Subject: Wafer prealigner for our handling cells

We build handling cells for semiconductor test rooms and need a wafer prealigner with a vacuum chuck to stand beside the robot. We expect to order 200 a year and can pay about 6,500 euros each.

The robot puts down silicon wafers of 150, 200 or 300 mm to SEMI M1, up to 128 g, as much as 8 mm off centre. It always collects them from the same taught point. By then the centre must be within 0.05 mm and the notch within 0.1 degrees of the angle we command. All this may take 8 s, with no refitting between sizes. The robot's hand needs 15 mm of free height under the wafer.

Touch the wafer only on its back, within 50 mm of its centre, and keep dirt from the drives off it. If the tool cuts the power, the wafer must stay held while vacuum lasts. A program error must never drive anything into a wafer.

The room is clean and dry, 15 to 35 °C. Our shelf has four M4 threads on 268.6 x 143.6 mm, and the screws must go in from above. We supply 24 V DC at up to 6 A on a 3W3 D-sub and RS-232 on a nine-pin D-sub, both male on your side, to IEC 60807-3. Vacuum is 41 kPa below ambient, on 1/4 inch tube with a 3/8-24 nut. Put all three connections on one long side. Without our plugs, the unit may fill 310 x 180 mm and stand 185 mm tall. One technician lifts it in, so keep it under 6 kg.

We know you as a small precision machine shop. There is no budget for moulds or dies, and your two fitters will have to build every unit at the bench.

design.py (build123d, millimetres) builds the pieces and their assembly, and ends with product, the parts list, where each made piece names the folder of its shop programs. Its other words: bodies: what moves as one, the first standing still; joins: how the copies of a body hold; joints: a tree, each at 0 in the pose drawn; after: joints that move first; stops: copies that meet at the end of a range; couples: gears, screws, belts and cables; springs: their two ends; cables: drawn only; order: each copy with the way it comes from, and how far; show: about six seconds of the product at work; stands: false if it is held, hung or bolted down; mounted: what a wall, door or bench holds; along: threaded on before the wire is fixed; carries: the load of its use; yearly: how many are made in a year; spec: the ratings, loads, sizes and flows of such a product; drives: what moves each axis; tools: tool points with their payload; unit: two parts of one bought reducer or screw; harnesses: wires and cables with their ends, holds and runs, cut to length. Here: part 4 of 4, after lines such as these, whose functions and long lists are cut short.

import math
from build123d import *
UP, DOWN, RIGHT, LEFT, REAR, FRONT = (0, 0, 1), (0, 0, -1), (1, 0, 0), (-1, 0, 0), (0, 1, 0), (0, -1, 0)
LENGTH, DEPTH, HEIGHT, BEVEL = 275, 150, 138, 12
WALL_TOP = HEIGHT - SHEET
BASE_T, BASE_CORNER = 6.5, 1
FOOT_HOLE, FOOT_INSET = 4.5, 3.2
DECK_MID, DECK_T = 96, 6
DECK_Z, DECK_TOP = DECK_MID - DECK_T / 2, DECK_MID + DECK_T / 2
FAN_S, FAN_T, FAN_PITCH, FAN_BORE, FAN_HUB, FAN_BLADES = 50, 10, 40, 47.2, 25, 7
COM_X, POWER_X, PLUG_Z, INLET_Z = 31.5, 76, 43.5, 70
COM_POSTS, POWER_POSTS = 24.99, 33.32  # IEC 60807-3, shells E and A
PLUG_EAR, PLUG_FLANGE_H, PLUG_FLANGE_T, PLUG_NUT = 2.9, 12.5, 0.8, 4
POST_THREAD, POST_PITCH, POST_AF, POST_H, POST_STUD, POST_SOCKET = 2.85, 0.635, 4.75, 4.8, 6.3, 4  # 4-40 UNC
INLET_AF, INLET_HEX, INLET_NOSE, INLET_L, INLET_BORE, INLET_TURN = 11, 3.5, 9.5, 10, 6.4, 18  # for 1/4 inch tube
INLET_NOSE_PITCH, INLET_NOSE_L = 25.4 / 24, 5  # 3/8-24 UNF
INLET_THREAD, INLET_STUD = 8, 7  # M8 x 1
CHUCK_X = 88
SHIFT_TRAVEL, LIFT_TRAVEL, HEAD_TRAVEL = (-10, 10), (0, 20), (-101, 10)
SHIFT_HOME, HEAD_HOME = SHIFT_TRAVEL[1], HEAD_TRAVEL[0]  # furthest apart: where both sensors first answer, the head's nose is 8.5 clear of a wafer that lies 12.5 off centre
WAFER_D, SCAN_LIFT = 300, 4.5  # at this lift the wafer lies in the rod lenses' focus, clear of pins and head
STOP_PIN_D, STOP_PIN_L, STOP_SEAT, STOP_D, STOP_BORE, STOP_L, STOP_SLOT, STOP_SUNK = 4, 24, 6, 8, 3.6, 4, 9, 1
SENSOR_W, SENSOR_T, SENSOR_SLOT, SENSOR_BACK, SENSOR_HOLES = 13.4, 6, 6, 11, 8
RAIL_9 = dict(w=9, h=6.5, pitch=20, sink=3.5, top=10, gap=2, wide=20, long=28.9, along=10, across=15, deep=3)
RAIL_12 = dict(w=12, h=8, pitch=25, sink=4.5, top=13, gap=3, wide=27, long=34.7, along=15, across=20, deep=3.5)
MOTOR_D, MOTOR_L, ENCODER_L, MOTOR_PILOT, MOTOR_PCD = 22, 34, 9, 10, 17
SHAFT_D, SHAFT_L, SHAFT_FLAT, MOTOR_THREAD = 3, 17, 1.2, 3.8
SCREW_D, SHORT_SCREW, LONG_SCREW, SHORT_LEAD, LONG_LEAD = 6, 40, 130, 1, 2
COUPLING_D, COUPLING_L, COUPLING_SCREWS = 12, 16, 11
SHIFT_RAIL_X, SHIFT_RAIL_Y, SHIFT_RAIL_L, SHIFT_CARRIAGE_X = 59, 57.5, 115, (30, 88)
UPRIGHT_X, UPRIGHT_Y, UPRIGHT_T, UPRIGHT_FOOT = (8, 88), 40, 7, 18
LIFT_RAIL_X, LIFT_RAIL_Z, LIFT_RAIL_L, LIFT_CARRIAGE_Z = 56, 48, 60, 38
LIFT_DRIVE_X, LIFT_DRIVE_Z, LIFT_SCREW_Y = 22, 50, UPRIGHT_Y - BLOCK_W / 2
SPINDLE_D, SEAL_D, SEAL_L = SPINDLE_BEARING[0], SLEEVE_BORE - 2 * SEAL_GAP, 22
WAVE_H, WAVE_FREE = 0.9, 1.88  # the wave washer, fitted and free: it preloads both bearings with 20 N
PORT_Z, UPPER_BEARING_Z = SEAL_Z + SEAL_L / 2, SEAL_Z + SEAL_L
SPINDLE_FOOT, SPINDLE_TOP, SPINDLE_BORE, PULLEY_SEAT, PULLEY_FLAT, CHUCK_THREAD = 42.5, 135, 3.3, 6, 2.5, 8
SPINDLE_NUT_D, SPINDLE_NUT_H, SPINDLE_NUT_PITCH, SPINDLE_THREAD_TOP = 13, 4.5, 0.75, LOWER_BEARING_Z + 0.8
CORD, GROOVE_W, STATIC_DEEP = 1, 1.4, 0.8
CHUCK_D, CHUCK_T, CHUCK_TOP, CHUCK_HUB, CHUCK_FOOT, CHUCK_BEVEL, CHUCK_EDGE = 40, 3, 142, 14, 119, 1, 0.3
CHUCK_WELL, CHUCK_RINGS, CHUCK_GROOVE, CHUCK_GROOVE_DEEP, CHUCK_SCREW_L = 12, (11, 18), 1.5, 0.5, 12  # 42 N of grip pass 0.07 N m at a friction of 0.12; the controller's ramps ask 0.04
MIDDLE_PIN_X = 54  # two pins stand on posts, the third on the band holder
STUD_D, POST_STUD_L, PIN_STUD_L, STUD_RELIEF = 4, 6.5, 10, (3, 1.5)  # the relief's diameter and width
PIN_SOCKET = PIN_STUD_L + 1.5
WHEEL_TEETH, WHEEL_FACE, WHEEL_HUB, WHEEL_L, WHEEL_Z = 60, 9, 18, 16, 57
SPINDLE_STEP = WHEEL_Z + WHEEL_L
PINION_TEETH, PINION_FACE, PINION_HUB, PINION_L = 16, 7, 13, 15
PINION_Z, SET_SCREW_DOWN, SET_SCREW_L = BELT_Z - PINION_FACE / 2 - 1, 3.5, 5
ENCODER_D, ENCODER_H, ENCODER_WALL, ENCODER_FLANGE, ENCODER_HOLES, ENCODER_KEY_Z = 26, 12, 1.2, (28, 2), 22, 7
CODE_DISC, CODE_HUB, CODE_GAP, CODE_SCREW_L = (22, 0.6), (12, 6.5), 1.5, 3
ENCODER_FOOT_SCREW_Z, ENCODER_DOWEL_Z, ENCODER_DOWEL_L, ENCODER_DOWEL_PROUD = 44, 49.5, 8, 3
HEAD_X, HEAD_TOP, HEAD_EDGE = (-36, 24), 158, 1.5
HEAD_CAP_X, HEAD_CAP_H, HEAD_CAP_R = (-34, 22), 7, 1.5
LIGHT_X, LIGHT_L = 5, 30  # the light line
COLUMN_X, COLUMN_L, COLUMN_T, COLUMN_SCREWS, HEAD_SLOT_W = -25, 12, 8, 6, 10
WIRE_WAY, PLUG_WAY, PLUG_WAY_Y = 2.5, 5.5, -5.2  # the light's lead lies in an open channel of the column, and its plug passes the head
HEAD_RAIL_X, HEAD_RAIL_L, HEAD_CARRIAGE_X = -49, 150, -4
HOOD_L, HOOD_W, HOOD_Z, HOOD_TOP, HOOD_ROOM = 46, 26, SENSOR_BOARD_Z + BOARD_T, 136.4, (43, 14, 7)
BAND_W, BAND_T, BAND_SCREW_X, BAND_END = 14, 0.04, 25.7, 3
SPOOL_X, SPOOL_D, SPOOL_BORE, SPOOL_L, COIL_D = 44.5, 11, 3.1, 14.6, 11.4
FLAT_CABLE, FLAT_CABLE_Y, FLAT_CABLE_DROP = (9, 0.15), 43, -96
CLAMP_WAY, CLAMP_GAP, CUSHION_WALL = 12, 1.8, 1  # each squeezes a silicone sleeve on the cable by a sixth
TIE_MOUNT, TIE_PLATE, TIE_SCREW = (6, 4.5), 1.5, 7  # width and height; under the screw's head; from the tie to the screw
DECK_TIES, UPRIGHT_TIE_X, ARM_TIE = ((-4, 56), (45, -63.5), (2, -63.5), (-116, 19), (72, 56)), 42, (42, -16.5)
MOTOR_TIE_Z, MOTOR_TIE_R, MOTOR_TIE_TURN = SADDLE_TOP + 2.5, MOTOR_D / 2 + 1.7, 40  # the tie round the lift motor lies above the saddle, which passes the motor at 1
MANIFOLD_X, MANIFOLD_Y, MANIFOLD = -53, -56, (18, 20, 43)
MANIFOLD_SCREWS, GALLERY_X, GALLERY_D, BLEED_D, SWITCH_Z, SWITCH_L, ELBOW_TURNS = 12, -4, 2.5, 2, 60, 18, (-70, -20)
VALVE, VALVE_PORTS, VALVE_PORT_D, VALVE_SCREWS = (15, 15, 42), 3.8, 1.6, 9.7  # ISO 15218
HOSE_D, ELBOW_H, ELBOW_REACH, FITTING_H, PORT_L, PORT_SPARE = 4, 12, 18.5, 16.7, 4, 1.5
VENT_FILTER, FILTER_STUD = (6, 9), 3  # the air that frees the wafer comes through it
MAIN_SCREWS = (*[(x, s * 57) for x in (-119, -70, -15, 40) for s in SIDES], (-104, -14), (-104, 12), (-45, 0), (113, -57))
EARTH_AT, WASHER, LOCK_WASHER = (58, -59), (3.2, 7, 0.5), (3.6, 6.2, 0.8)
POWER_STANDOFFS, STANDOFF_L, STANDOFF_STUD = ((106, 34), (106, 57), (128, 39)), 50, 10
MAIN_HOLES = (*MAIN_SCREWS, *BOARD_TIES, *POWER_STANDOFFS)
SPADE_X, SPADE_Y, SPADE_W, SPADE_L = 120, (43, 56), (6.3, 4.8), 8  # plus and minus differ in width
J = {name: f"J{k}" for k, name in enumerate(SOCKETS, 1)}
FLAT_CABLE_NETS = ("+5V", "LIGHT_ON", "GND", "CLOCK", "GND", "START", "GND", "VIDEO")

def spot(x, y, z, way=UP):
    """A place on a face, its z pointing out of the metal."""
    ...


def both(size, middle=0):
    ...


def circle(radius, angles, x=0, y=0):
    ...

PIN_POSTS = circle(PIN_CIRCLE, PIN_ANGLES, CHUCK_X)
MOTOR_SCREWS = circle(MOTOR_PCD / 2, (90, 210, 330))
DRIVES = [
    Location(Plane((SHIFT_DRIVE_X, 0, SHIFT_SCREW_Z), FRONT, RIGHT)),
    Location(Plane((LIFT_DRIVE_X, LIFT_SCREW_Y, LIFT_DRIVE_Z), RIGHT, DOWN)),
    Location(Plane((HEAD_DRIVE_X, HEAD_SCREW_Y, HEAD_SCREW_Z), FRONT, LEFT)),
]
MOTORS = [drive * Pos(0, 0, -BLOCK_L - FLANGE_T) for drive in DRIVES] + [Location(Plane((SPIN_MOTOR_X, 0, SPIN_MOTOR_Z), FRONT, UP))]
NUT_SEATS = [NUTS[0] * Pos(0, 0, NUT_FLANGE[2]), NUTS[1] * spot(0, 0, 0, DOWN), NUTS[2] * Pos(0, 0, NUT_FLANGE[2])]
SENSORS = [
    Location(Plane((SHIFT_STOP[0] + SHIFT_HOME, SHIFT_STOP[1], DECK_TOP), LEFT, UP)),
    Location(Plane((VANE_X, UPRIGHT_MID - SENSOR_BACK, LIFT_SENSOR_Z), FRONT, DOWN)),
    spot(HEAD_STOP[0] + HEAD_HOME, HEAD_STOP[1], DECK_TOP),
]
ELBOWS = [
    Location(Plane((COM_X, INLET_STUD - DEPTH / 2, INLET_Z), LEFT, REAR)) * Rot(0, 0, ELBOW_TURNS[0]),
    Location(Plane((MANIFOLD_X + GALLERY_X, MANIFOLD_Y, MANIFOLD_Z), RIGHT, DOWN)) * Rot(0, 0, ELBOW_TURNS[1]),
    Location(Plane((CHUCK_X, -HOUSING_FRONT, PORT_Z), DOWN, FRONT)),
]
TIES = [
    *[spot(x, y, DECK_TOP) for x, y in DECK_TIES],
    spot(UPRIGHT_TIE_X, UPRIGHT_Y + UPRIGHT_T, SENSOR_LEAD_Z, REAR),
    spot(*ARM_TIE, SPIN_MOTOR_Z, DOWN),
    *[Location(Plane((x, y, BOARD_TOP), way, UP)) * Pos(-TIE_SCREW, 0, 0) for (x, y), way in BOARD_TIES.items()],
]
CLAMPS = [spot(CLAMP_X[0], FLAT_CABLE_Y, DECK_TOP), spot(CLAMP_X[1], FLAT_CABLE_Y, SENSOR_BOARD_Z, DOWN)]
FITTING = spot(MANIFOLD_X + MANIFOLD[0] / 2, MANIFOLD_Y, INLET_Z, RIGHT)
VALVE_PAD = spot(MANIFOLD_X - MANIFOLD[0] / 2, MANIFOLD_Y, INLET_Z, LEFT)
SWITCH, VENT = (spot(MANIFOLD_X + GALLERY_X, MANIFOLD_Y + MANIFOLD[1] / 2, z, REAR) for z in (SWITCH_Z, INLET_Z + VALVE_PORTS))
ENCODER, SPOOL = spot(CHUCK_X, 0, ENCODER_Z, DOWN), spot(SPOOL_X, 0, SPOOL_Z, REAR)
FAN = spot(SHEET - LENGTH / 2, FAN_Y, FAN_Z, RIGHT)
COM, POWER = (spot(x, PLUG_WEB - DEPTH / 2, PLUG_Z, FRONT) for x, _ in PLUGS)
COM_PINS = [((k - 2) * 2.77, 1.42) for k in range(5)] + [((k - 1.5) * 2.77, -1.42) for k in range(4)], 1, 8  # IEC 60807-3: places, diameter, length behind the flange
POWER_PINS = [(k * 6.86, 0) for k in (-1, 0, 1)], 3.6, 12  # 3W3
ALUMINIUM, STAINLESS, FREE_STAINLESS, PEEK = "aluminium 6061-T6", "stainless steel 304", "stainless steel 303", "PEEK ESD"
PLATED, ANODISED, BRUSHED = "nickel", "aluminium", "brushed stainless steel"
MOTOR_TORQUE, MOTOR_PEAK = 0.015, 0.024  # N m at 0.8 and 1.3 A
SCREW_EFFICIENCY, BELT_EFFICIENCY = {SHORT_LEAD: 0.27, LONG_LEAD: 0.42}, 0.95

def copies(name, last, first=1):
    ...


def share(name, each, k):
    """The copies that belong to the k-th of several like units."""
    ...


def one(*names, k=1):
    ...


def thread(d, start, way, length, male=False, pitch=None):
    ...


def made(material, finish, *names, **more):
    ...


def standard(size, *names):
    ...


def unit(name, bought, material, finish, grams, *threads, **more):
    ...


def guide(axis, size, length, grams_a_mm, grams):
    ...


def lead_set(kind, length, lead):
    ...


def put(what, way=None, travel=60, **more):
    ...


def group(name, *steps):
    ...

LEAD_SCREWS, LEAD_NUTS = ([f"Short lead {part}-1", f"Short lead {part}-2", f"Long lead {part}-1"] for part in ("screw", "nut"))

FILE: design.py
NUT_HOLDERS = one("Shift nut holder", "Lift nut holder", "Head nut holder")
HOLDER_SCREWS = share("Holder screw", 2, 1), share("Holder screw", 2, 2), copies("Head holder screw", 2)


def drive_fixed(k):
    return [*one("Drive block", "Motor flange", "Motor case", "Bearing cap", "Home sensor", k=k), *share("Block screw", 4, k), *share("Flange screw", 4, k), *share("Motor screw", 3, k),
            *share("Screw bearing outer", 2, k), *share("Bearing cap screw", 2, k), *share("Sensor screw", 2, k)]


def drive_rotor(k):
    return [LEAD_SCREWS[k - 1], *one("Motor shaft", "Coupling", "Lock nut", k=k), *share("Coupling set screw", 2, k), *share("Screw bearing inner", 2, k)]


def drive_carried(k):
    return [LEAD_NUTS[k - 1], NUT_HOLDERS[k - 1], *one("Stop pin", "Stop sleeve", k=k), *share("Nut screw", 2, k), *HOLDER_SCREWS[k - 1]]


def way_of(place, axis="z_axis"):
    return [round(v) for v in getattr(place, axis).direction]


def drive_steps(k):
    ahead, top = way_of(DRIVES[k - 1]), way_of(DRIVES[k - 1], "y_axis")
    back, nut_way = [-v for v in ahead], way_of(NUT_SEATS[k - 1])
    first, second = (put(one("Screw bearing inner", "Screw bearing outer", k=n), back) for n in (2 * k - 1, 2 * k))
    return [
        group(f"motor {k}", put(one("Motor case", "Motor shaft", k=k)), put(f"Motor flange-{k}", ahead), put(share("Motor screw", 3, k), ahead)),
        group(f"screw {k}", put(LEAD_SCREWS[k - 1]), first, second, put(f"Lock nut-{k}", back)),
        group(f"nut {k}", put(NUT_HOLDERS[k - 1]), put(LEAD_NUTS[k - 1], nut_way), put(share("Nut screw", 2, k), nut_way)),
        group(f"drive {k}", put(f"Drive block-{k}"), put(f"@screw {k}", ahead), put(f"Bearing cap-{k}", ahead, 140), put(share("Bearing cap screw", 2, k), ahead, 140), put(f"Coupling-{k}", back),
              put(f"@motor {k}", back), put(share("Flange screw", 4, k), back), put(share("Coupling set screw", 2, k), top),
              *[put(f"@nut {k}", ahead, 130)] * (k != 2)),  # the lift's nut follows on the stage; each goes on by turning its screw
    ]


def slide_drive(joint, k, lead, speed):
    push = 2000 * math.pi * SCREW_EFFICIENCY[lead] / lead
    return {"joint": joint, "by": one("Motor case", "Motor shaft", k=k), "rated": int(MOTOR_TORQUE * push), "peak": int(MOTOR_PEAK * push), "speed": speed, "brake": False}


def end(on, by, mouth, **more):
    return {"on": on, "by": by, "at": [round(v, 2) for v in mouth.position], "out": [round(v, 3) for v in mouth.z_axis.direction], **more}


def on_board(board, reference, **more):
    return {"board": f"{board} board-1", "ref": reference, **more}


def socket(name):
    return on_board("Main", J[name], keyed=f"marker sleeve {J[name]}, and a lead cut to reach this socket")


def spade(k):
    return on_board("Power", f"J{k}", by=f"spade {SPADE_W[k - 1]}", out=DOWN)


def elbow_end(k):
    return end(f"Elbow-{k}", "fitting", ELBOWS[k - 1] * spot(ELBOW_REACH, 0, ELBOW_H, RIGHT))


def motor_end(k):
    return end(f"Motor case-{k}", "lead", MOTORS[k - 1] * spot(MOTOR_D / 2 + 1.5, 0, -MOTOR_L - ENCODER_L / 2, RIGHT))


def sensor_end(k):
    return end(f"Home sensor-{k}", "lead", SENSORS[k - 1] * spot(-SENSOR_BACK - 3, 0, SENSOR_T / 2, LEFT))


def cup(plug, place, pins, k):
    return end(f"{plug} plug pin-{k}", "solder", place * spot(*pins[0][k - 1], -pins[2], DOWN))


def tie(k, bundle):
    return {"tie": f"Tie mount-{k}", "at": list((TIES[k - 1] * Pos(0, 0, TIE_MOUNT[1] + bundle / 2)).position), "along": way_of(TIES[k - 1], "x_axis")}


def clamped(k, along):
    return {"by": f"Cable sleeve-{k}", "at": list((CLAMPS[k - 1] * Pos(0, 0, CLAMP_GAP / 2)).position), "along": along, "row": REAR}


MOTOR_LEADS = (("{}_M+", "AWG26 flex red", 0.8), ("{}_M-", "AWG26 flex black", 0.8), ("+5V", "AWG28 flex orange", 0.02), ("GND", "AWG28 flex grey", 0.02), ("{}_A", "AWG28 flex yellow", 0.01), ("{}_B", "AWG28 flex white", 0.01))
ENCODER_LEADS = (*MOTOR_LEADS[2:], ("{}_INDEX", "AWG28 flex green", 0.01))
SENSOR_LEADS = (("+24V", "AWG28 flex brown", 0.02), ("{}", "AWG28 flex black", 0.01), ("GND", "AWG28 flex blue", 0.02))
COIL_LEADS = (("+24V", "AWG26 red", 0.05), ("{}", "AWG26 black", 0.05))


def leads(kinds, net, start, finish):
    return [[name.format(net), f"{start}.{k}", f"{finish}.{k}", wire, amps] for k, (name, wire, amps) in enumerate(kinds, 1)]


def pigtail(name, after, start, kinds, net, *run, **holds):
    """A unit's own leads, with a plug for its socket on the main board."""
    return {"name": f"{name.capitalize()} lead", "after": after, "ends": {"unit": start, "plug": socket(name)}, "holds": holds, "runs": [["unit", *run, "plug"]], "wires": leads(kinds, net, "unit", "plug")}


def hose(name, after, start, finish, *run):
    return {"name": name, "after": after, "ends": {"a": start, "b": finish}, "runs": [["a", *run, "b"]], "cables": [{"kind": "PU hose 4 mm", "d": HOSE_D, "from": "a", "to": "b"}]}


def in_elbow(k):
    return ELBOWS[k - 1] * Pos(ELBOW_REACH - 2, 0, ELBOW_H)


def passage(start, finish):
    return {"of": "air", "bar": -0.41, "in": list(start.position), "out": list(finish.position), "bore": 1.5}


def hinge(name, on, place):
    return {"name": name, "type": "hinge", "on": on, "moves": name, "at": list(place.position), "axis": way_of(place)}


MOTOR = "DC servomotor 22 x 43 with 1024-line encoder, 24 V 14 W, 15 mN m"
SERIAL_PLUG, POWER_PLUG = "D-sub plug, shell E, 9 pins, male, solder cups, 4-40 nuts", "D-sub power plug 3W3, shell A, male, 20 A solder cups, 4-40 nuts"
CHUCK_ENCODER = "optical kit encoder 26 x 12, bore 6, centring pilot 13, 5000 lines and index, 5 V 20 mA, with leads"
THRUST_PAIR = "angular contact ball bearing 724, 4 x 13 x 5, one of a pair matched back to back for 20 N"
SLOT_BAND = f"constant-force spring {BAND_W} x {BAND_T}, 190 long, for a spool of {SPOOL_D}, 0.2 N"
FAN_UNIT = "axial fan with brushless motor 50 x 50 x 10, 24 V 1.2 W, 18 m3/h"
BRIDGE, REGULATOR = "H-bridge amplifier 55 V 3 A, TO-220 with 11 legs", "step-down regulator 5 V 3 A, TO-220 with 5 legs"
SPIN_GAIN = BELT_EFFICIENCY * WHEEL_TEETH / PINION_TEETH

product = {
    "name": "Wafer prealigner",
    "yearly": 200,
    "pieces": {
        **made(ALUMINIUM, PLATED, "Base", "Front panel", "Rear panel", "Head", "Head cap", "Column"),
        **made(ALUMINIUM, ANODISED, "Drive block", "Motor flange", "Shift plate", "Shift nut holder", "Upright", "Lift plate", "Lift nut holder", "Motor arm", "Spindle housing", "Manifold", "Saddle", "Head nut holder",
               "Cover bracket", "Cable clamp", "Encoder plate"),
        **made(ALUMINIUM, ANODISED, "Band holder", threads=[thread(STUD_D, (MIDDLE_PIN_X, 0, WALL_TOP - DECK_TOP), DOWN, PIN_SOCKET)]),
        **made("acetal (POM)", "white plastic", "Band spool"),
        **made(FREE_STAINLESS, BRUSHED, "Deck post"),
        **made(ALUMINIUM, "black anodised aluminium", "Sensor hood"),
        **made("steel DC01", PLATED, "Vent cover", "Fan cover", "Top cover"),
        **made(STAINLESS, BRUSHED, "Bearing cap", "Spindle cap"),
        **made(FREE_STAINLESS, BRUSHED, "Spindle", threads=[thread(SPINDLE_D, (0, 0, SPINDLE_THREAD_TOP - PORT_Z), DOWN, SPINDLE_THREAD_TOP - SPINDLE_STEP, True, SPINDLE_NUT_PITCH),
                                                            thread(4, (0, 0, SPINDLE_TOP - PORT_Z), DOWN, CHUCK_THREAD)]),
        **made("brass C360", "brass", "Spindle nut", threads=[thread(SPINDLE_D, (0, 0, 0), UP, SPINDLE_NUT_H, False, SPINDLE_NUT_PITCH)]),
        **made(FREE_STAINLESS, BRUSHED, "Pin post", threads=[thread(STUD_D, (0, 0, 0), DOWN, POST_STUD_L, True), thread(STUD_D, (0, 0, WALL_TOP - DECK_TOP), DOWN, PIN_SOCKET)]),
        **made(PEEK, "black plastic", "Wafer pin", threads=[thread(STUD_D, (0, 0, 0), DOWN, PIN_STUD_L, True)]),
        **made(ALUMINIUM, ANODISED, "Deck", threads=[thread(STUD_D, (x, y, DECK_T), DOWN, DECK_T) for x, y in PIN_POSTS]),
        **made(PEEK, "black plastic", "Chuck"),
        **made("phosphor bronze", "bronze", "Seal sleeve"),
        **made("rubber PU", "black rubber", "Stop sleeve"),
        **made("FR4", "green plastic", "Main board", "Power board", "Sensor board", "Light board"),
        **standard("ISO4762 M2x4", "Band screw"),
        **standard("ISO4762 M2x5", "Light board screw"),
        **standard("ISO4762 M2.5x6", "Bearing cap screw", "Spindle cap screw", "Encoder screw"),
        **standard("ISO4762 M2.5x8", "Flange screw", "Nut screw", "Column screw"),
        **standard("ISO4762 M2.5x10", "Panel screw", "Sensor screw", "Sensor board screw", "Clamp screw"),
        **standard("ISO4762 M2.5x20", "Hood screw", "Head screw"),
        **standard("ISO4762 M3x6", "Shift plate screw", "Lift plate screw", "Saddle screw", "Power board screw", "Earth screw", "Sleeve screw"),
        **standard("ISO4762 M3x8", "Shift rail screw", "Lift rail screw", "Head rail screw", "Head holder screw"),
        **standard("ISO4762 M3x10", "Housing screw", "Board screw", "Encoder plate screw"),
        **standard("ISO4762 M3x12", "Manifold screw", "Holder screw", "Arm screw", "Post screw"),
        **standard("ISO4762 M3x16", "Upright screw"),
        **standard("ISO4762 M3x20", "Valve screw"),
        **standard("ISO4762 M3x30", "Block screw", "Bracket screw", "Band holder screw"),
        **standard("ISO7380 M3x6", "End screw", "Top screw", "Sink screw", "Tie mount screw"),
        **standard("ISO7380 M3x12", "Board tie screw"),
        **standard("ISO7380 M3x16", "Fan screw"),
        **standard("ISO10642 M2x6", "Motor screw"),
        **standard("ISO10642 M2x12", "Head cap screw"),
        **standard("ISO4026 M2x2.5", "Locking set screw"),
        **standard("ISO4026 M3x3", "Encoder set screw"),
        **standard("ISO4026 M3x5", "Coupling set screw", "Pulley set screw"),
        **standard("ISO10511 M2.5", "Clamp nut"),
        **standard("ISO10511 M3", "Fan nut"),
        **standard("ISO4032 M3", "Sink nut"),
        **standard("ISO4032 M4", "Lock nut"),
        **standard("ISO7089 M3", "Arm washer", "Earth washer"),
        **standard("ISO2338 4x10", "Housing dowel"),
        **standard("ISO2338 3x10", "Upright dowel"),
        **standard("ISO2338 3x8", "Encoder dowel"),
        **standard("ISO2338 3x6", "Rail dowel"),
        **standard("ISO2338 3x24", "Spool pin"),
        **unit("Screw bearing inner", THRUST_PAIR, "bearing steel", "ground steel", 1),
        **unit("Screw bearing outer", THRUST_PAIR, "bearing steel", "ground steel", 2.3),
        **{f"Spindle bearing {ring}": {"bought": "BEARING 688"} for ring in ("inner", "outer")},
        **{name: {"bought": f"ORING {inside}x{CORD}", "material": "rubber FKM"} for name, inside in (("Sleeve seal", 14), ("Chuck seal", 6))},
        **unit("Chuck screw", f"vented countersunk socket screw M4 x {CHUCK_SCREW_L}, bore 1.6", STAINLESS, BRUSHED, 1.4, thread(4, (0, 0, -CHUCK_SCREW_L), UP, CHUCK_SCREW_L - 2.5, True)),
        **unit("Wave washer", f"wave spring washer for bearing 625, 15.6 x 12.8 x 0.2, 20 N, free height {WAVE_FREE}", "spring steel", "bright steel", 0.1, flexible=True),
        **unit("Slot band", SLOT_BAND, "stainless spring steel 301", BRUSHED, 0.1, flexible=True),
        **unit("Band coil", SLOT_BAND, "stainless spring steel 301", BRUSHED, 0.75),
        **unit("Stop pin", f"hardened dowel pin {STOP_PIN_D} m6 x {STOP_PIN_L}, steel, ISO 8734", "hardened steel, 60 HRC", "ground steel", 2.36),
        **unit("Earth lock washer", "spring lock washer M3, DIN 127 B, 3.1 x 6.2 x 0.8", "zinc steel", "zinc steel", 0.114),
        **unit("Board spacer", "aluminium round spacer M3 x 3, plain, outside 6", "aluminium", ANODISED, 0.16),
        **unit("Sensor board spacer", "aluminium round spacer M2.5 x 3, plain, outside 5", "aluminium", ANODISED, 0.11),
        **unit("Tie mount", "cable tie mount 13.5 x 6 x 4.5, for an M3 screw", "PA6", "white plastic", 0.25),
        **unit("Cable sleeve", "silicone sleeve, bore 6, wall 1, 6 long", "silicone", "black rubber", 0.16),
        **unit("Standoff", "male-female hexagon standoff M3 x 50 + 10, 5.5 across flats, brass", "brass", PLATED, 11, thread(3, (0, 0, 0), DOWN, STANDOFF_STUD, True), thread(3, (0, 0, STANDOFF_L), DOWN, 6)),
        **unit("Motor case", MOTOR, "steel", "black paint", 70, *[thread(2, (x, y, 0), DOWN, MOTOR_THREAD) for x, y in MOTOR_SCREWS]),
        **unit("Motor shaft", MOTOR, "steel", "bright steel", 2.8),
        **unit("Encoder case", CHUCK_ENCODER, "PC", "black plastic", 5),
        **unit("Code wheel", CHUCK_ENCODER, "aluminium", ANODISED, 1.9, thread(3, (CODE_HUB[0] / 2, 0, ENCODER_KEY_Z), LEFT, (CODE_HUB[0] - PULLEY_SEAT) / 2)),
        **unit("Coupling", "beam coupling 12 x 16, bores 3 and 3, for set screws, 0.3 N m", "aluminium", ANODISED, 4, *[thread(3, (0, COUPLING_D / 2, z), FRONT, (COUPLING_D - SHAFT_D) / 2) for z in both(COUPLING_SCREWS)]),
        **lead_set("Short", SHORT_SCREW, SHORT_LEAD),
        **lead_set("Long", LONG_SCREW, LONG_LEAD),
        **guide("Shift", RAIL_9, SHIFT_RAIL_L, 0.38, 16),
        **guide("Lift", RAIL_12, LIFT_RAIL_L, 0.65, 34),
        **guide("Head", RAIL_12, HEAD_RAIL_L, 0.65, 34),
        **unit("Motor pulley", "timing pulley GT2, 16 teeth, 6 mm belt, bore 3", "aluminium", ANODISED, 3.6, thread(3, (PINION_HUB / 2, 0, PINION_L - SET_SCREW_DOWN), LEFT, (PINION_HUB - SHAFT_D) / 2)),
        **unit("Spindle pulley", "timing pulley GT2, 60 teeth, 6 mm belt, bore 6, no flanges", "aluminium", ANODISED, 29, thread(3, (WHEEL_HUB / 2, 0, WHEEL_L - SET_SCREW_DOWN), LEFT, (WHEEL_HUB - PULLEY_SEAT) / 2)),
        **unit("Belt", "timing belt round-tooth 2 mm, 6 wide, endless, 158 long, 79 teeth", "rubber", "black rubber", 1.2, flexible=True),
        **unit("Home sensor", "slot photo sensor 13.4 x 16 x 6, slot 6, 24 V 15 mA, PNP, on when dark, with leads", "PBT", "black plastic", 3),
        **unit("Fan frame", FAN_UNIT, "pbt, glass-filled", "black plastic", 13.9),
        **unit("Fan rotor", FAN_UNIT, "pbt, glass-filled", "dark grey plastic", 9.6),
        **unit("Serial plug shell", SERIAL_PLUG, "steel", PLATED, 4, *[thread(POST_THREAD, (x, 0, 0), DOWN, PLUG_NUT, False, POST_PITCH) for x in both(COM_POSTS)]),
        **unit("Serial plug insert", SERIAL_PLUG, "PBT", "#c9c3ae plastic", 0.8),
        **unit("Serial plug pin", SERIAL_PLUG, "brass", "gold", 0.09),
        **unit("Power plug shell", POWER_PLUG, "steel", PLATED, 5, *[thread(POST_THREAD, (x, 0, 0), DOWN, PLUG_NUT, False, POST_PITCH) for x in both(POWER_POSTS)]),
        **unit("Power plug insert", POWER_PLUG, "PBT", "#1f8a70 plastic", 1),
        **unit("Power plug pin", POWER_PLUG, "brass", "gold", 1.4),
        **unit("Jack post", "D-sub jack post 4-40 UNC, 4.8 high", "brass", PLATED, 0.9, thread(POST_THREAD, (0, 0, 0), DOWN, POST_STUD, True, POST_PITCH),
               thread(POST_THREAD, (0, 0, POST_H), DOWN, POST_SOCKET, False, POST_PITCH)),
        **unit("Vacuum inlet", "panel tube fitting for 1/4 inch tube, stud M8x1, port M5, brass", "brass", "brass", 6.5, thread(INLET_THREAD, (0, 0, 0), DOWN, INLET_STUD, True, 1), thread(5, (0, 0, -INLET_STUD), UP, PORT_L + PORT_SPARE),
               thread(INLET_NOSE, (0, 0, INLET_L), DOWN, INLET_NOSE_L, True, INLET_NOSE_PITCH)),
        # Fittings, valve and switch come with their sealing rings and gasket, which are no pieces of their own here
        **unit("Elbow", "push-in elbow for vacuum, M5 with sealing ring, 4 mm tube", "brass", "black plastic", 5.2, thread(5, (0, 0, 0), DOWN, PORT_L, True)),
        **unit("Straight fitting", "straight push-in fitting for vacuum, M5 with sealing ring, 4 mm tube", "brass", PLATED, 7.7, thread(5, (0, 0, 0), DOWN, PORT_L, True)),
        **unit("Vacuum valve", "solenoid valve 3/2 for vacuum, 15 mm, ISO 15218 with gasket, normally open, 24 V 1 W", "PBT", "black plastic", 36),
        **unit("Vacuum switch", "vacuum switch M5 with sealing ring, 0 to -100 kPa, 24 V 15 mA, PNP, on under vacuum, with leads", "brass", PLATED, 14, thread(5, (0, 0, 0), DOWN, PORT_L, True)),
        **unit("Vent filter", "sintered vent filter M3, 6 across flats, 9 high, 2 micron", STAINLESS, BRUSHED, 1.4, thread(3, (0, 0, 0), DOWN, FILTER_STUD, True)),
        **unit("Cylinder lens", "plano-convex cylinder lens 31 x 6, f 6.5", "glass", "clear", 1.2),
        **unit("Rod lens array", "gradient-index rod lens array 34 x 4 x 8, 1:1 over 22", "glass", "dark grey plastic", 2.4),
        **unit("Filter glass", "red band-pass filter 630 nm, 38 x 10 x 1", "glass", "clear", 1),
        **unit("Bridge tab", BRIDGE, "copper", "tin", 4.2),
        **unit("Bridge body", BRIDGE, "epoxy", "black plastic", 1.3),
        **unit("Regulator tab", REGULATOR, "copper", "tin", 1.7),
        **unit("Regulator body", REGULATOR, "epoxy", "black plastic", 0.6),
        **unit("Heat sink", "channel heat sink for TO-220, 13 x 9 x 19, 26 K/W", "aluminium", ANODISED, 2.1),
        **unit("Status lamp", "LED 5 mm, green, 2 V 10 mA, on a 5 mm stand", "epoxy", "green plastic", 0.4),
    },
    "bodies": {
        "frame": one("Base"),
        "shift stage": [*one("Shift plate", "Upright", "Lift rail"), *one("Tie mount", "Tie mount screw", k=6), *copies("Shift carriage", 4), *copies("Shift plate screw", 16), *copies("Upright screw", 3),
                        *copies("Upright dowel", 2), *copies("Lift rail screw", 3), *share("Rail dowel", 2, 2), *drive_carried(1), *drive_fixed(2)],
        "lift stage": [*one("Lift plate", "Lift carriage", "Motor arm", "Spindle housing", "Seal sleeve", "Sleeve screw", "Wave washer", "Spindle cap", "Belt"), "Motor case-4", *share("Motor screw", 3, 4), "Elbow-3",
                       *one("Encoder plate", "Encoder case"), *copies("Encoder dowel", 2), *copies("Encoder plate screw", 2), *copies("Encoder screw", 2), *one("Tie mount", "Tie mount screw", k=7),
                       *copies("Lift plate screw", 4), *copies("Arm washer", 2), *copies("Arm screw", 2), *copies("Housing dowel", 2), *copies("Housing screw", 4), *copies("Spindle bearing outer", 2),
                       *copies("Sleeve seal", 2), *copies("Spindle cap screw", 4), *drive_carried(2)],
        "chuck": [*one("Spindle", "Chuck", "Chuck screw", "Chuck seal", "Spindle nut", "Locking set screw", "Spindle pulley", "Code wheel", "Encoder set screw"), "Pulley set screw-2", *copies("Spindle bearing inner", 2)],
        "sensor head": [*one("Saddle", "Head carriage", "Column", "Sensor board", "Sensor board screw", "Sensor hood", "Filter glass", "Rod lens array", "Head", "Cylinder lens", "Light board", "Head cap", "Band screw"),
                        *copies("Saddle screw", 4), *copies("Column screw", 2), *copies("Sensor board spacer", 5), *copies("Hood screw", 4), *copies("Head screw", 2), *copies("Light board screw", 2),
                        *copies("Head cap screw", 4), *one("Cable clamp", "Cable sleeve", k=2), *share("Clamp screw", 2, 2), *copies("Clamp nut", 2), *drive_carried(3)],
        "shift screw": drive_rotor(1),
        "lift screw": drive_rotor(2),
        "head screw": drive_rotor(3),
        "spin motor": ["Motor shaft-4", *one("Motor pulley", "Pulley set screw")],
        "fan": one("Fan rotor"),
    },
    "joins": [  # set screws, pin posts, the sink nut and the screws of drives, slides and head also get medium thread locker
        *[[pin, plate, "press"] for pin, plate in zip(copies("Stop pin", 3), one("Shift plate", "Lift plate", "Saddle"))],
        *[[*one("Stop sleeve", "Stop pin", k=k), "press"] for k in (1, 2, 3)],  # stretched on
        *[[dowel, "Lift plate-1", "press"] for dowel in copies("Housing dowel", 2) + copies("Encoder dowel", 2)],
        *[[dowel, "Upright-1", "press"] for dowel in copies("Upright dowel", 2)],
        *[[dowel, plate, "press"] for k, plate in enumerate(one("Deck", "Upright", "Deck", "Deck"), 1) for dowel in share("Rail dowel", 2, k)],
        [*one("Spool pin", "Band holder"), "press"],
        ["Spindle bearing inner-2", "Spindle-1", "press"],
        *[[f"{plug} plug insert-1", f"{plug} plug shell-1", "crimp"] for plug in ("Serial", "Power")],
        *[[pin, f"{plug} plug insert-1", "press"] for plug, count in (("Serial", 9), ("Power", 3)) for pin in copies(f"{plug} plug pin", count)],
        [*one("Cylinder lens", "Head"), "glue"],
        [*one("Rod lens array", "Sensor hood"), "glue"],
        [*one("Filter glass", "Sensor hood"), "glue"],
        *[[part, "Main board-1", "solder"] for part in (*copies("Bridge body", 4), "Regulator body-1")],
        *[[lamp, "Power board-1", "solder"] for lamp in copies("Status lamp", 2)],
    ],
    "joints": [
        {"name": "shift", "type": "slide", "on": "frame", "moves": "shift stage", "at": [SHIFT_RAIL_X, SHIFT_RAIL_Y, DECK_Z - RAIL_9["h"]], "axis": RIGHT, "range": SHIFT_TRAVEL},
        {"name": "lift", "type": "slide", "on": "shift stage", "moves": "lift stage", "at": [LIFT_RAIL_X, UPRIGHT_Y - RAIL_12["h"], LIFT_CARRIAGE_Z], "axis": UP, "range": LIFT_TRAVEL},
        {"name": "spin", "type": "hinge", "on": "lift stage", "moves": "chuck", "at": [CHUCK_X, 0, PORT_Z], "axis": UP},
        {"name": "head", "type": "slide", "on": "frame", "moves": "sensor head", "at": [HEAD_CARRIAGE_X, 0, DECK_TOP + RAIL_12["h"]], "axis": RIGHT, "range": HEAD_TRAVEL},
        hinge("shift screw", "frame", DRIVES[0]),
        hinge("lift screw", "shift stage", DRIVES[1]),
        hinge("head screw", "frame", DRIVES[2]),
        hinge("spin motor", "lift stage", MOTORS[3]),
        hinge("fan", "frame", FAN),
    ],
    "stops": [{"joint": joint, "at": end, "between": [f"Stop sleeve-{k}", slotted]}
              for k, joint, travel, slotted in ((1, "shift", SHIFT_TRAVEL, "Deck-1"), (2, "lift", LIFT_TRAVEL, "Upright-1"), (3, "head", HEAD_TRAVEL, "Deck-1")) for end in travel],
    "couples": [
        *[{"follows": f"{joint} screw", "drive": joint, "ratio": ratio, "between": [screw, nut], "unit": True}
          for joint, ratio, screw, nut in zip(("shift", "lift", "head"), (-360 / SHORT_LEAD, 360 / SHORT_LEAD, 360 / LONG_LEAD), LEAD_SCREWS, LEAD_NUTS)],
        {"follows": "spin motor", "drive": "spin", "ratio": WHEEL_TEETH / PINION_TEETH, "between": one("Motor pulley", "Spindle pulley"), "belt": "Belt-1"},
    ],
    "springs": [{"copy": "Slot band-1", "from": ["frame", [SPOOL_X, 0, HOOD_TOP + BAND_T / 2]], "to": ["sensor head", [BAND_SCREW_X - BAND_END, 0, HOOD_TOP + BAND_T / 2]]}],
    "drives": [
        slide_drive("shift", 1, SHORT_LEAD, 50),
        slide_drive("lift", 2, SHORT_LEAD, 50),  # no brake: the screw locks itself
        slide_drive("head", 3, LONG_LEAD, 100),
        {"joint": "spin", "by": one("Motor case", "Motor shaft", k=4), "rated": round(MOTOR_TORQUE * SPIN_GAIN, 3), "peak": round(MOTOR_PEAK * SPIN_GAIN, 3), "speed": 720, "brake": False},
        {"joint": "fan", "by": one("Fan frame", "Fan rotor"), "rated": 0.0006, "peak": 0.001, "speed": 30000, "brake": False},
    ],
    "tools": [{"on": "Chuck-1", "at": [CHUCK_X, 0, CHUCK_TOP], "payload_kg": 0.13}],  # a 300 mm wafer
    "carries": [{"on": one("Chuck"), "newtons": 1.3}],
    # Supplies: 24 V 6 A from the host, through the power plug and the power board (3 A fuse, reverse blocking) to the main board; 5 V from the regulator there, behind a 0.5 A fuse. The plug's first pin earths the frame.
    # Shift, lift, head and spin motor, 24 V 0.8 A (1.3 A at most), with encoder, 5 V: one bridge, one resettable 1.1 A fuse and one counter each on the main board, by the motor's own leads.
    # The chuck's encoder, 5 V: a fifth counter, by its own leads. It closes the spin's position loop; the motor's encoder gives the speed.
    # Three home sensors and the vacuum switch, 24 V 15 mA: inputs of the main board. Valve and fan, 24 V 0.05 A: its outputs. All by their own leads, behind a 0.5 A fuse.
    # Line sensor and light, 5 V 0.1 A: flat cable from the main board to the sensor board, and two wires up the column to the light board. Serial plug: RS-232, three wires.
    # The host tool has the stop button and the doors' interlocks, and cuts the 24 V. The valve vents the chuck only under current, so a stop leaves the wafer held.
    # These four inputs are high only while their sensor gives current: a tripped fuse, or a lead that is broken or earthed, reads as away from home and no grip. A fifth input watches that fuse.
    # Gates on the main board, outside the program and fed by all three home sensors, keep the head clear of a raised wafer that lies up to 21 off centre.
    "harnesses": [  # the leads of what stands on the deck are tied there on the bench, and plugged in once the deck is on its posts
        hose("Supply hose", "Earth screw-1", elbow_end(1), end("Straight fitting-1", "fitting", FITTING * Pos(0, 0, FITTING_H)), 92, [16, -56, 39], [0, -56, 40], [-10, -56, 60]),
        hose("Chuck hose", "@deck", elbow_end(2), elbow_end(3), 170, [20, -42, 36], [70, -33, 42]),
        pigtail("shift motor", "@deck", motor_end(1), MOTOR_LEADS, "SHIFT", 80, [-110, -28, 66]),
        pigtail("head motor", "@deck", motor_end(3), MOTOR_LEADS, "HEAD", 39, "t2", 46, "t3", 123, [-28, -62, 96], [-24, -64.5, 70], t2=tie(2, 3), t3=tie(3, 3)),
        {"name": "Spin motor and chuck encoder leads", "after": "@deck",
         "ends": {"motor": motor_end(4), "encoder": end("Encoder case-1", "lead", ENCODER * spot(-ENCODER_FLANGE[0] / 2, 0, ENCODER_KEY_Z, LEFT)),
                  "motor plug": socket("spin motor"), "encoder plug": socket("chuck encoder")},
         "holds": {"t7": tie(7, 4.5), "t10": tie(10, 4.5)},
         "runs": [["motor", 50, [56, -20, 28], "t7"], ["encoder", 45, [64, -12, 46], "t7"], {"via": ["t7", 92, [16, -20, 34], "t10"], "cover": "braid"},
                  ["t10", 45, [-36, -23, 30], "motor plug"], ["t10", 47, [-36, -29, 30], "encoder plug"]],
         "wires": leads(MOTOR_LEADS, "SPIN", "motor", "motor plug") + leads(ENCODER_LEADS, "CHUCK", "encoder", "encoder plug")},
        {"name": "Lift motor and shift home leads", "after": "@deck",
         "ends": {"motor": motor_end(2), "sensor": sensor_end(1), "motor plug": socket("lift motor"), "sensor plug": socket("shift home")},
         "holds": {"t0": {"tie": "Motor case-2", "at": [*circle(MOTOR_TIE_R, [MOTOR_TIE_TURN], LIFT_DRIVE_X, LIFT_SCREW_Y)[0], MOTOR_TIE_Z], "along": DOWN}, "t1": tie(1, 4), "t5": tie(5, 2), "fork": {"at": [-34, 56, 50], "along": DOWN}},
         "runs": [["motor", 19, "t0"], {"via": ["t0", 95, [43, 31, 110], [53, 44, 116], [30, 56, 116], "t1"], "cover": "braid"}, ["sensor", 52, [108, 50, 103], [98, 57, 104], "t5", 78, "t1"],
                  ["t1", 80, [-30, 56, 96], "fork"], ["fork", 36, "motor plug"], ["fork", 39, "sensor plug"]],
         "wires": leads(MOTOR_LEADS, "LIFT", "motor", "motor plug") + leads(SENSOR_LEADS, "SHIFT_HOME", "sensor", "sensor plug")},
        pigtail("lift home", "@deck", sensor_end(2), SENSOR_LEADS, "LIFT_HOME", 44, [70, 55, 23], "t6", 84, [5, 54, 38], "t9", 38, [-14, 18, 29], t6=tie(6, 2), t9=tie(9, 2)),
        pigtail("head home", "@deck", sensor_end(3), SENSOR_LEADS, "HEAD_HOME", 55, [-130, -2, 103], "t4", 110, [-96, 18, 96], [-104, 8, 55], t4=tie(4, 2)),  # clear of the fan
        pigtail("vacuum switch", "@deck", end("Vacuum switch-1", "lead", SWITCH * Pos(0, 0, SWITCH_L)), SENSOR_LEADS, "VACUUM_OK", 60),
        pigtail("valve", "@deck", end("Vacuum valve-1", "lead", spot(MANIFOLD_X - MANIFOLD[0] / 2 - VALVE[1] - 1.5, MANIFOLD_Y, 44, LEFT)), COIL_LEADS, "VALVE", 40),
        pigtail("fan", "@fan end", end("Fan frame-1", "lead", FAN * spot(0, -FAN_S / 2, FAN_T / 2, FRONT)), COIL_LEADS, "GND", 70),
        # The front panel's cups are soldered on the bench. Its leads and the supply hose let it stand 55 off while they are plugged in and the earth ring is screwed down.
        {"name": "Serial lead", "after": "Earth screw-1",
         "ends": {**{f"cup {k}": cup("Serial", COM, COM_PINS, k) for k in (2, 3, 5)}, "plug": socket("serial")},
         "holds": {"fork": {"at": [40, -56, 50], "along": [0.8, 0.2, 0.6]}},
         "runs": [*[[f"cup {k}", length, "fork"] for k, length in ((2, 17), (3, 15), (5, 12))], {"via": ["fork", 85, [52, -56, 64], [60, -54, 52], [44, -50, 36], "plug"], "cover": "twisted"}],
         "wires": [["RXD", "cup 2.1", "plug.1", "AWG26 white", 0.01], ["TXD", "cup 3.1", "plug.2", "AWG26 yellow", 0.01], ["GND", "cup 5.1", "plug.3", "AWG26 black", 0.01]]},
        {"name": "Power lead", "after": "Earth screw-1",
         "ends": {**{f"cup {k}": cup("Power", POWER, POWER_PINS, k) for k in (1, 2, 3)}, "earth": end("Earth screw-1", "ring M3", spot(*EARTH_AT, BASE_T, RIGHT), row=UP),
                  "plus": spade(1), "minus": spade(2)},
         "holds": {"pair": {"at": [104, -41, 34], "along": [0.7, 0.4, -0.6]}, "t8": {**tie(8, 4.1), "after": "@front"}},
         "runs": [["cup 1", 100, [74, -48, 50], [88, -50, 34], [92, -60, 20], "earth"], ["cup 2", 40, "pair"], ["cup 3", 34, "pair"], {"via": ["pair", 52, [114, -24, 21], "t8"], "cover": "twisted"},
                  ["t8", 60, [118, 32, 22], "plus"], {"via": ["t8", 66, [113, 16, 18], [114, 40, 34], [SPADE_X, SPADE_Y[1], 34], "minus"], "dressed": True}],
         "wires": [["PE", "cup 1.1", "earth.1", "AWG18 green-yellow"], ["VIN", "cup 2.1", "plus.1", "AWG18 red", 6], ["GND", "cup 3.1", "minus.1", "AWG18 black", 6]]},
        {"name": "Supply link", "after": "@power",
         "ends": {"pads": on_board("Power", "J3", out=DOWN), "plug": socket("supply")},
         "runs": [["pads", 36, "plug"]],
         "wires": [["VM", "pads.1", "plug.1", "AWG18 red", 6], ["GND", "pads.2", "plug.2", "AWG18 black", 6], ["READY", "pads.3", "plug.3", "AWG22 white", 0.01]]},
        {"name": "Line sensor cable", "after": "@deck",  # it is threaded through its sleeves and plugged into the sensor board before the clamps go on
         "ends": {"head": on_board("Sensor", "J1"), "plug": socket("line sensor")},
         "holds": {"deck clamp": clamped(1, LEFT), "head clamp": clamped(2, RIGHT)},
         "runs": [["head", 6.6, "head clamp", 102, [0, FLAT_CABLE_Y, 110], "deck clamp", 124, *[[x, FLAT_CABLE_Y, z] for x, z in ((-91, 100.5), (-97, 96), (-97, 80))], "plug"]],
         "cables": [{"kind": "FFC 8-way 1.0 pitch", "from": "head", "to": "plug",
                     "cores": [[net, str(k), str(k), "white", 0.15 if net in ("+5V", "GND") else 0.01] for k, net in enumerate(FLAT_CABLE_NETS, 1)]}]},

        {"name": "Light lead", "after": "Light board-1",  # with a plug at each end, so that the head comes off
         "ends": {"light": on_board("Light", "J1"), "plug": on_board("Sensor", "J2")},
         "holds": {"channel": {"by": "glue", "on": "Column-1", "at": [COLUMN_X, (WIRE_WAY - COLUMN_T) / 2, HOOD_TOP], "along": DOWN}},
         "runs": [["light", 46, [-16, 0, 161], [COLUMN_X + 1, -4, 159], [COLUMN_X, -4, 146], "channel", 30, [COLUMN_X, -12, HOOD_Z + 3], "plug"]],
         "wires": [["+5V", "plug.1", "light.1", "AWG30 PTFE red", 0.07], ["LIGHT", "plug.2", "light.2", "AWG30 PTFE black", 0.07]]},
    ],
    "stands": False,
    "mounted": one("Base"),
    "order": [
        *drive_steps(1), *drive_steps(2), *drive_steps(3),
        group("seals", put("Seal sleeve-1"), put(copies("Sleeve seal", 2), UP)),  # O-rings are greased, and stretched into their grooves
        group("shaft", put("Spindle-1"), put(one("Spindle bearing inner", "Spindle bearing outer", k=2), UP)),
        group("spindle nut", put("Spindle nut-1"), put("Locking set screw-1", RIGHT)),
        group("spindle", put("Spindle housing-1"), put(one("Spindle bearing inner", "Spindle bearing outer"), UP), put("@seals", UP), put("Sleeve screw-1", FRONT), put("@shaft", UP, 80), put("@spindle nut", DOWN),
              put("Wave washer-1", UP), put("Spindle cap-1", UP), put(copies("Spindle cap screw", 4), UP), put("Chuck seal-1", UP),
              put("Spindle pulley-1", DOWN), put("Pulley set screw-2", RIGHT), put("Elbow-3", FRONT)),
        group("lift", put("Lift plate-1"), put("Stop pin-2", REAR), put(copies("Housing dowel", 2) + copies("Encoder dowel", 2), FRONT), put("@spindle", FRONT), put(copies("Housing screw", 4), REAR)),
        group("spin drive", put(one("Motor case", "Motor shaft", k=4)), put("Motor arm-1", UP), put(share("Motor screw", 3, 4), UP), put("Motor pulley-1", UP), put("Pulley set screw-1", RIGHT),
              put("Tie mount-7", DOWN), put("Tie mount screw-7", DOWN)),
        group("stage", put("Upright-1"), put("Tie mount-6", REAR), put("Tie mount screw-6", REAR), put(copies("Upright dowel", 2), UP), put(share("Rail dowel", 2, 2), FRONT),
              put("Lift rail-1", FRONT), put(copies("Lift rail screw", 3), FRONT), put("Lift carriage-1", DOWN), put("Home sensor-2", DOWN), put(share("Sensor screw", 2, 2), DOWN),
              put("@lift", FRONT), put(copies("Lift plate screw", 4), FRONT, 80), put("Stop sleeve-2", REAR),  # the ledge is pressed against the carriage while these screws are tightened
              put("@spin drive", LEFT), put(copies("Arm washer", 2), REAR), put(copies("Arm screw", 2), REAR),
              put("Belt-1", in_place="wound"),  # endless: it is hung on the pinion and slipped over the wheel before the arm's screws are tightened
              put("Encoder plate-1", path=[[0, -ENCODER_DOWEL_PROUD - 0.2, 0], [0, 0, -40]]), put(copies("Encoder plate screw", 2), FRONT),  # up over the spindle's foot, then back onto its dowels
              put(one("Encoder case", "Code wheel"), DOWN), put(copies("Encoder screw", 2), DOWN), put("Encoder set screw-1", RIGHT),
              put("@drive 2", FRONT, 90), put(share("Block screw", 4, 2), FRONT, 90), put("@nut 2", DOWN), put(HOLDER_SCREWS[1], DOWN),
              put("Shift plate-1", UP), put(copies("Upright screw", 3), UP, 70), put("Stop pin-1", UP), put("Stop sleeve-1", UP)),
        group("valve block", put("Manifold-1"), put("Straight fitting-1", RIGHT), put("Elbow-2", DOWN), put("Vent filter-1", REAR), put("Vacuum switch-1", REAR),
              put("Vacuum valve-1", LEFT), put(copies("Valve screw", 2), LEFT)),
        group("saddle", put("Saddle-1"), put("Stop pin-3", DOWN), put("Stop sleeve-3", DOWN), put("Column-1", UP), put(copies("Column screw", 2), DOWN)),
        group("line sensor", put("Sensor board-1"), put("Cable sleeve-2", DOWN), put("Cable clamp-2", DOWN), put(share("Clamp screw", 2, 2), DOWN), put(copies("Clamp nut", 2), UP)),
        group("hood", put("Sensor hood-1"), put("Filter glass-1", DOWN), put("Rod lens array-1", UP)),
        group("spool", put("Band spool-1"), put("Band coil-1", FRONT)),
        group("band", put("Band holder-1"), put("@spool", UP), put("Spool pin-1", FRONT)),
        group("deck", put("Deck-1"), put(share("Rail dowel", 2, 1) + share("Rail dowel", 2, 4), DOWN), put(share("Rail dowel", 2, 3), UP),
              put(copies("Tie mount", len(DECK_TIES)), UP), put(copies("Tie mount screw", len(DECK_TIES)), UP), put(copies("Pin post", 2), UP), put(copies("Shift rail", 2), DOWN), put(copies("Shift rail screw", 12), DOWN),
              put(["Shift carriage-1", "Shift carriage-3"], LEFT, 180), put(["Shift carriage-2", "Shift carriage-4"], RIGHT),
              put("Head rail-1", UP), put(copies("Head rail screw", 6), UP), put("Head carriage-1", LEFT, 150), put("@valve block", DOWN), put(copies("Manifold screw", 2), UP),
              put("@stage", DOWN, 110), put(copies("Shift plate screw", 16), DOWN, 90), put("@drive 1", DOWN, 100), put(share("Block screw", 4, 1), DOWN, 100), put(HOLDER_SCREWS[0], LEFT, 130),
              put("@saddle", UP), put(copies("Saddle screw", 4), UP), put("@drive 3", UP), put(share("Block screw", 4, 3), UP), put(HOLDER_SCREWS[2], LEFT, 110),
              put(["Home sensor-1", "Home sensor-3"], UP), put(share("Sensor screw", 2, 1) + share("Sensor screw", 2, 3), UP),
              put(copies("Sensor board spacer", 5), UP), put("@line sensor", UP), put("Sensor board screw-1", UP), put("@hood", UP), put(copies("Hood screw", 4), UP),
              put("Cable sleeve-1", UP), put("Cable clamp-1", UP), put(share("Clamp screw", 2, 1), UP),
              put("@band", UP), put(copies("Band holder screw", 2), UP), put("Slot band-1", UP), put("Band screw-1", UP)),
        group("regulator", put(one("Regulator tab", "Regulator body")), put("Heat sink-1", LEFT), put("Sink screw-1", RIGHT), put("Sink nut-1", LEFT)),
        group("main board", put("Main board-1"), *[put(one("Bridge tab", "Bridge body", k=k), UP) for k in (1, 2, 3, 4)], put("@regulator", UP)),
        group("power", put("Power board-1"), put(copies("Status lamp", 2), UP)),
        group("front", put("Front panel-1"), put(one("Serial plug shell", "Serial plug insert") + copies("Serial plug pin", 9), REAR), put(one("Power plug shell", "Power plug insert") + copies("Power plug pin", 3), REAR),
              put(copies("Jack post", 4), FRONT), put("Vacuum inlet-1", FRONT), put("Elbow-1", REAR)),
        group("fan end", put("Fan cover-1"), put(one("Fan frame", "Fan rotor"), RIGHT), put(copies("Fan screw", 4), LEFT), put(copies("Fan nut", 4), RIGHT)),
        put("Base-1"), put(copies("Deck post", 4), UP), put(copies("Post screw", 4), DOWN),
        put(copies("Board spacer", len(MAIN_HOLES)), UP), put("@main board", UP, 100), put(copies("Board screw", len(MAIN_SCREWS)), UP), put(copies("Tie mount", 10, 8), UP), put(copies("Board tie screw", 3), UP),
        put(copies("Standoff", 3), UP), put("@power", UP), put(copies("Power board screw", 3), UP), put("@deck", UP, 140), put(copies("Post screw", 8, 5), UP),
        *[put(piece, path=[[0, 0, 15], [0, -40, 0]]) for piece in one("Earth washer", "Earth lock washer", "Earth screw")],
        put("@front", FRONT), put(copies("Panel screw", 6), FRONT), put("Rear panel-1", REAR), put(copies("Panel screw", 12, 7), REAR),
        put("Head-1", UP), put(copies("Head screw", 2), UP), put("Cylinder lens-1", UP), put("Light board-1", UP), put(copies("Light board screw", 2), UP), put("Head cap-1", UP), put(copies("Head cap screw", 4), UP),
        put(copies("Cover bracket", 4), UP), put(copies("Bracket screw", 4), UP), put("Top cover-1", path=[[150, 0, 0], [0, 0, 40]]), put(copies("Top screw", 6), UP),
        put("Vent cover-1", RIGHT), put("@fan end", LEFT), put(share("End screw", 4, 1), FRONT), put(share("End screw", 4, 2), REAR),
        put(copies("Wafer pin", 3), UP), put("Chuck-1", UP), put("Chuck screw-1", UP),
    ],
    "show": [
        {"move": {"head": HEAD_HOME, "shift": SHIFT_HOME}, "seconds": 1.1},
        {"move": {"lift": LIFT_TRAVEL[1]}, "seconds": 0.5},  # ready for the robot
        {"move": {"lift": SCAN_LIFT}, "seconds": 0.4},
        {"move": {"head": CHUCK_X - WAFER_D / 2 - LIGHT_X, "shift": 0}, "seconds": 0.4},  # to the wafer's rim
        {"move": {"spin": 420, "fan": 3600}, "seconds": 1.4},  # scan, then turn the offset onto the shift axis
        {"move": {"shift": SHIFT_TRAVEL[0]}, "seconds": 0.4},
        {"move": {"lift": 0}, "seconds": 0.3},  # wafer on the pins
        {"move": {"shift": 0}, "seconds": 0.4},
        {"move": {"lift": SCAN_LIFT}, "seconds": 0.3},
        {"move": {"spin": 540, "head": HEAD_HOME, "shift": SHIFT_HOME}, "seconds": 0.8},  # notch to its angle
        {"move": {"lift": LIFT_TRAVEL[1]}, "seconds": 0.5},
    ],
    "spec": {
        "size": [LENGTH, None, HEAD_TOP + HEAD_CAP_H],
        "grams": 5000,
        "volts": 24, "watts": 25,  # an estimate of the mean over a cycle; with all four motors at their limit and top speed it draws 2.8 A, in pulses of 5.5
        "wafer": WAFER_D, "rpm": 120, "range_c": [15, 35],
        "vacuum": one("Manifold", "Spindle housing", "Seal sleeve", "Spindle", "Chuck"), "mbar": 600,  # absolute: 41 kPa below ambient
        "mates": [
            ["Chuck-1", "wafer chuck 300", [CHUCK_X, 0, CHUCK_TOP], UP],  # no full-face chuck: it grips the middle, and leaves the rim to the sensor and the back to the robot's hand
            ["Base-1", f"holes {LENGTH - 2 * FOOT_INSET:g} x {DEPTH - 2 * FOOT_INSET:g}"],
            ["Serial plug shell-1", "D-sub 9 male"],
            ["Power plug shell-1", "D-sub 3W3 male"],
            ["Vacuum inlet-1", "3/8-24"],  # UNF, for the compression nut on the host's 1/4 inch hose
        ],
        "flows": [  # chuck to hose, hose to valve, valve to hose, hose to inlet; and the vent
            passage(Pos(CHUCK_X, 0, CHUCK_TOP - 1.5), in_elbow(3)),
            passage(in_elbow(2), VALVE_PAD * Pos(0, VALVE_PORTS, -1)),
            passage(VALVE_PAD * Pos(0, 0, -1), FITTING * Pos(0, 0, FITTING_H - 2)),
            passage(in_elbow(1), Pos(COM_X, 2 - INLET_L - DEPTH / 2, INLET_Z)),
            passage(VENT, VALVE_PAD * Pos(0, -VALVE_PORTS, -1)),
        ],
    },
}
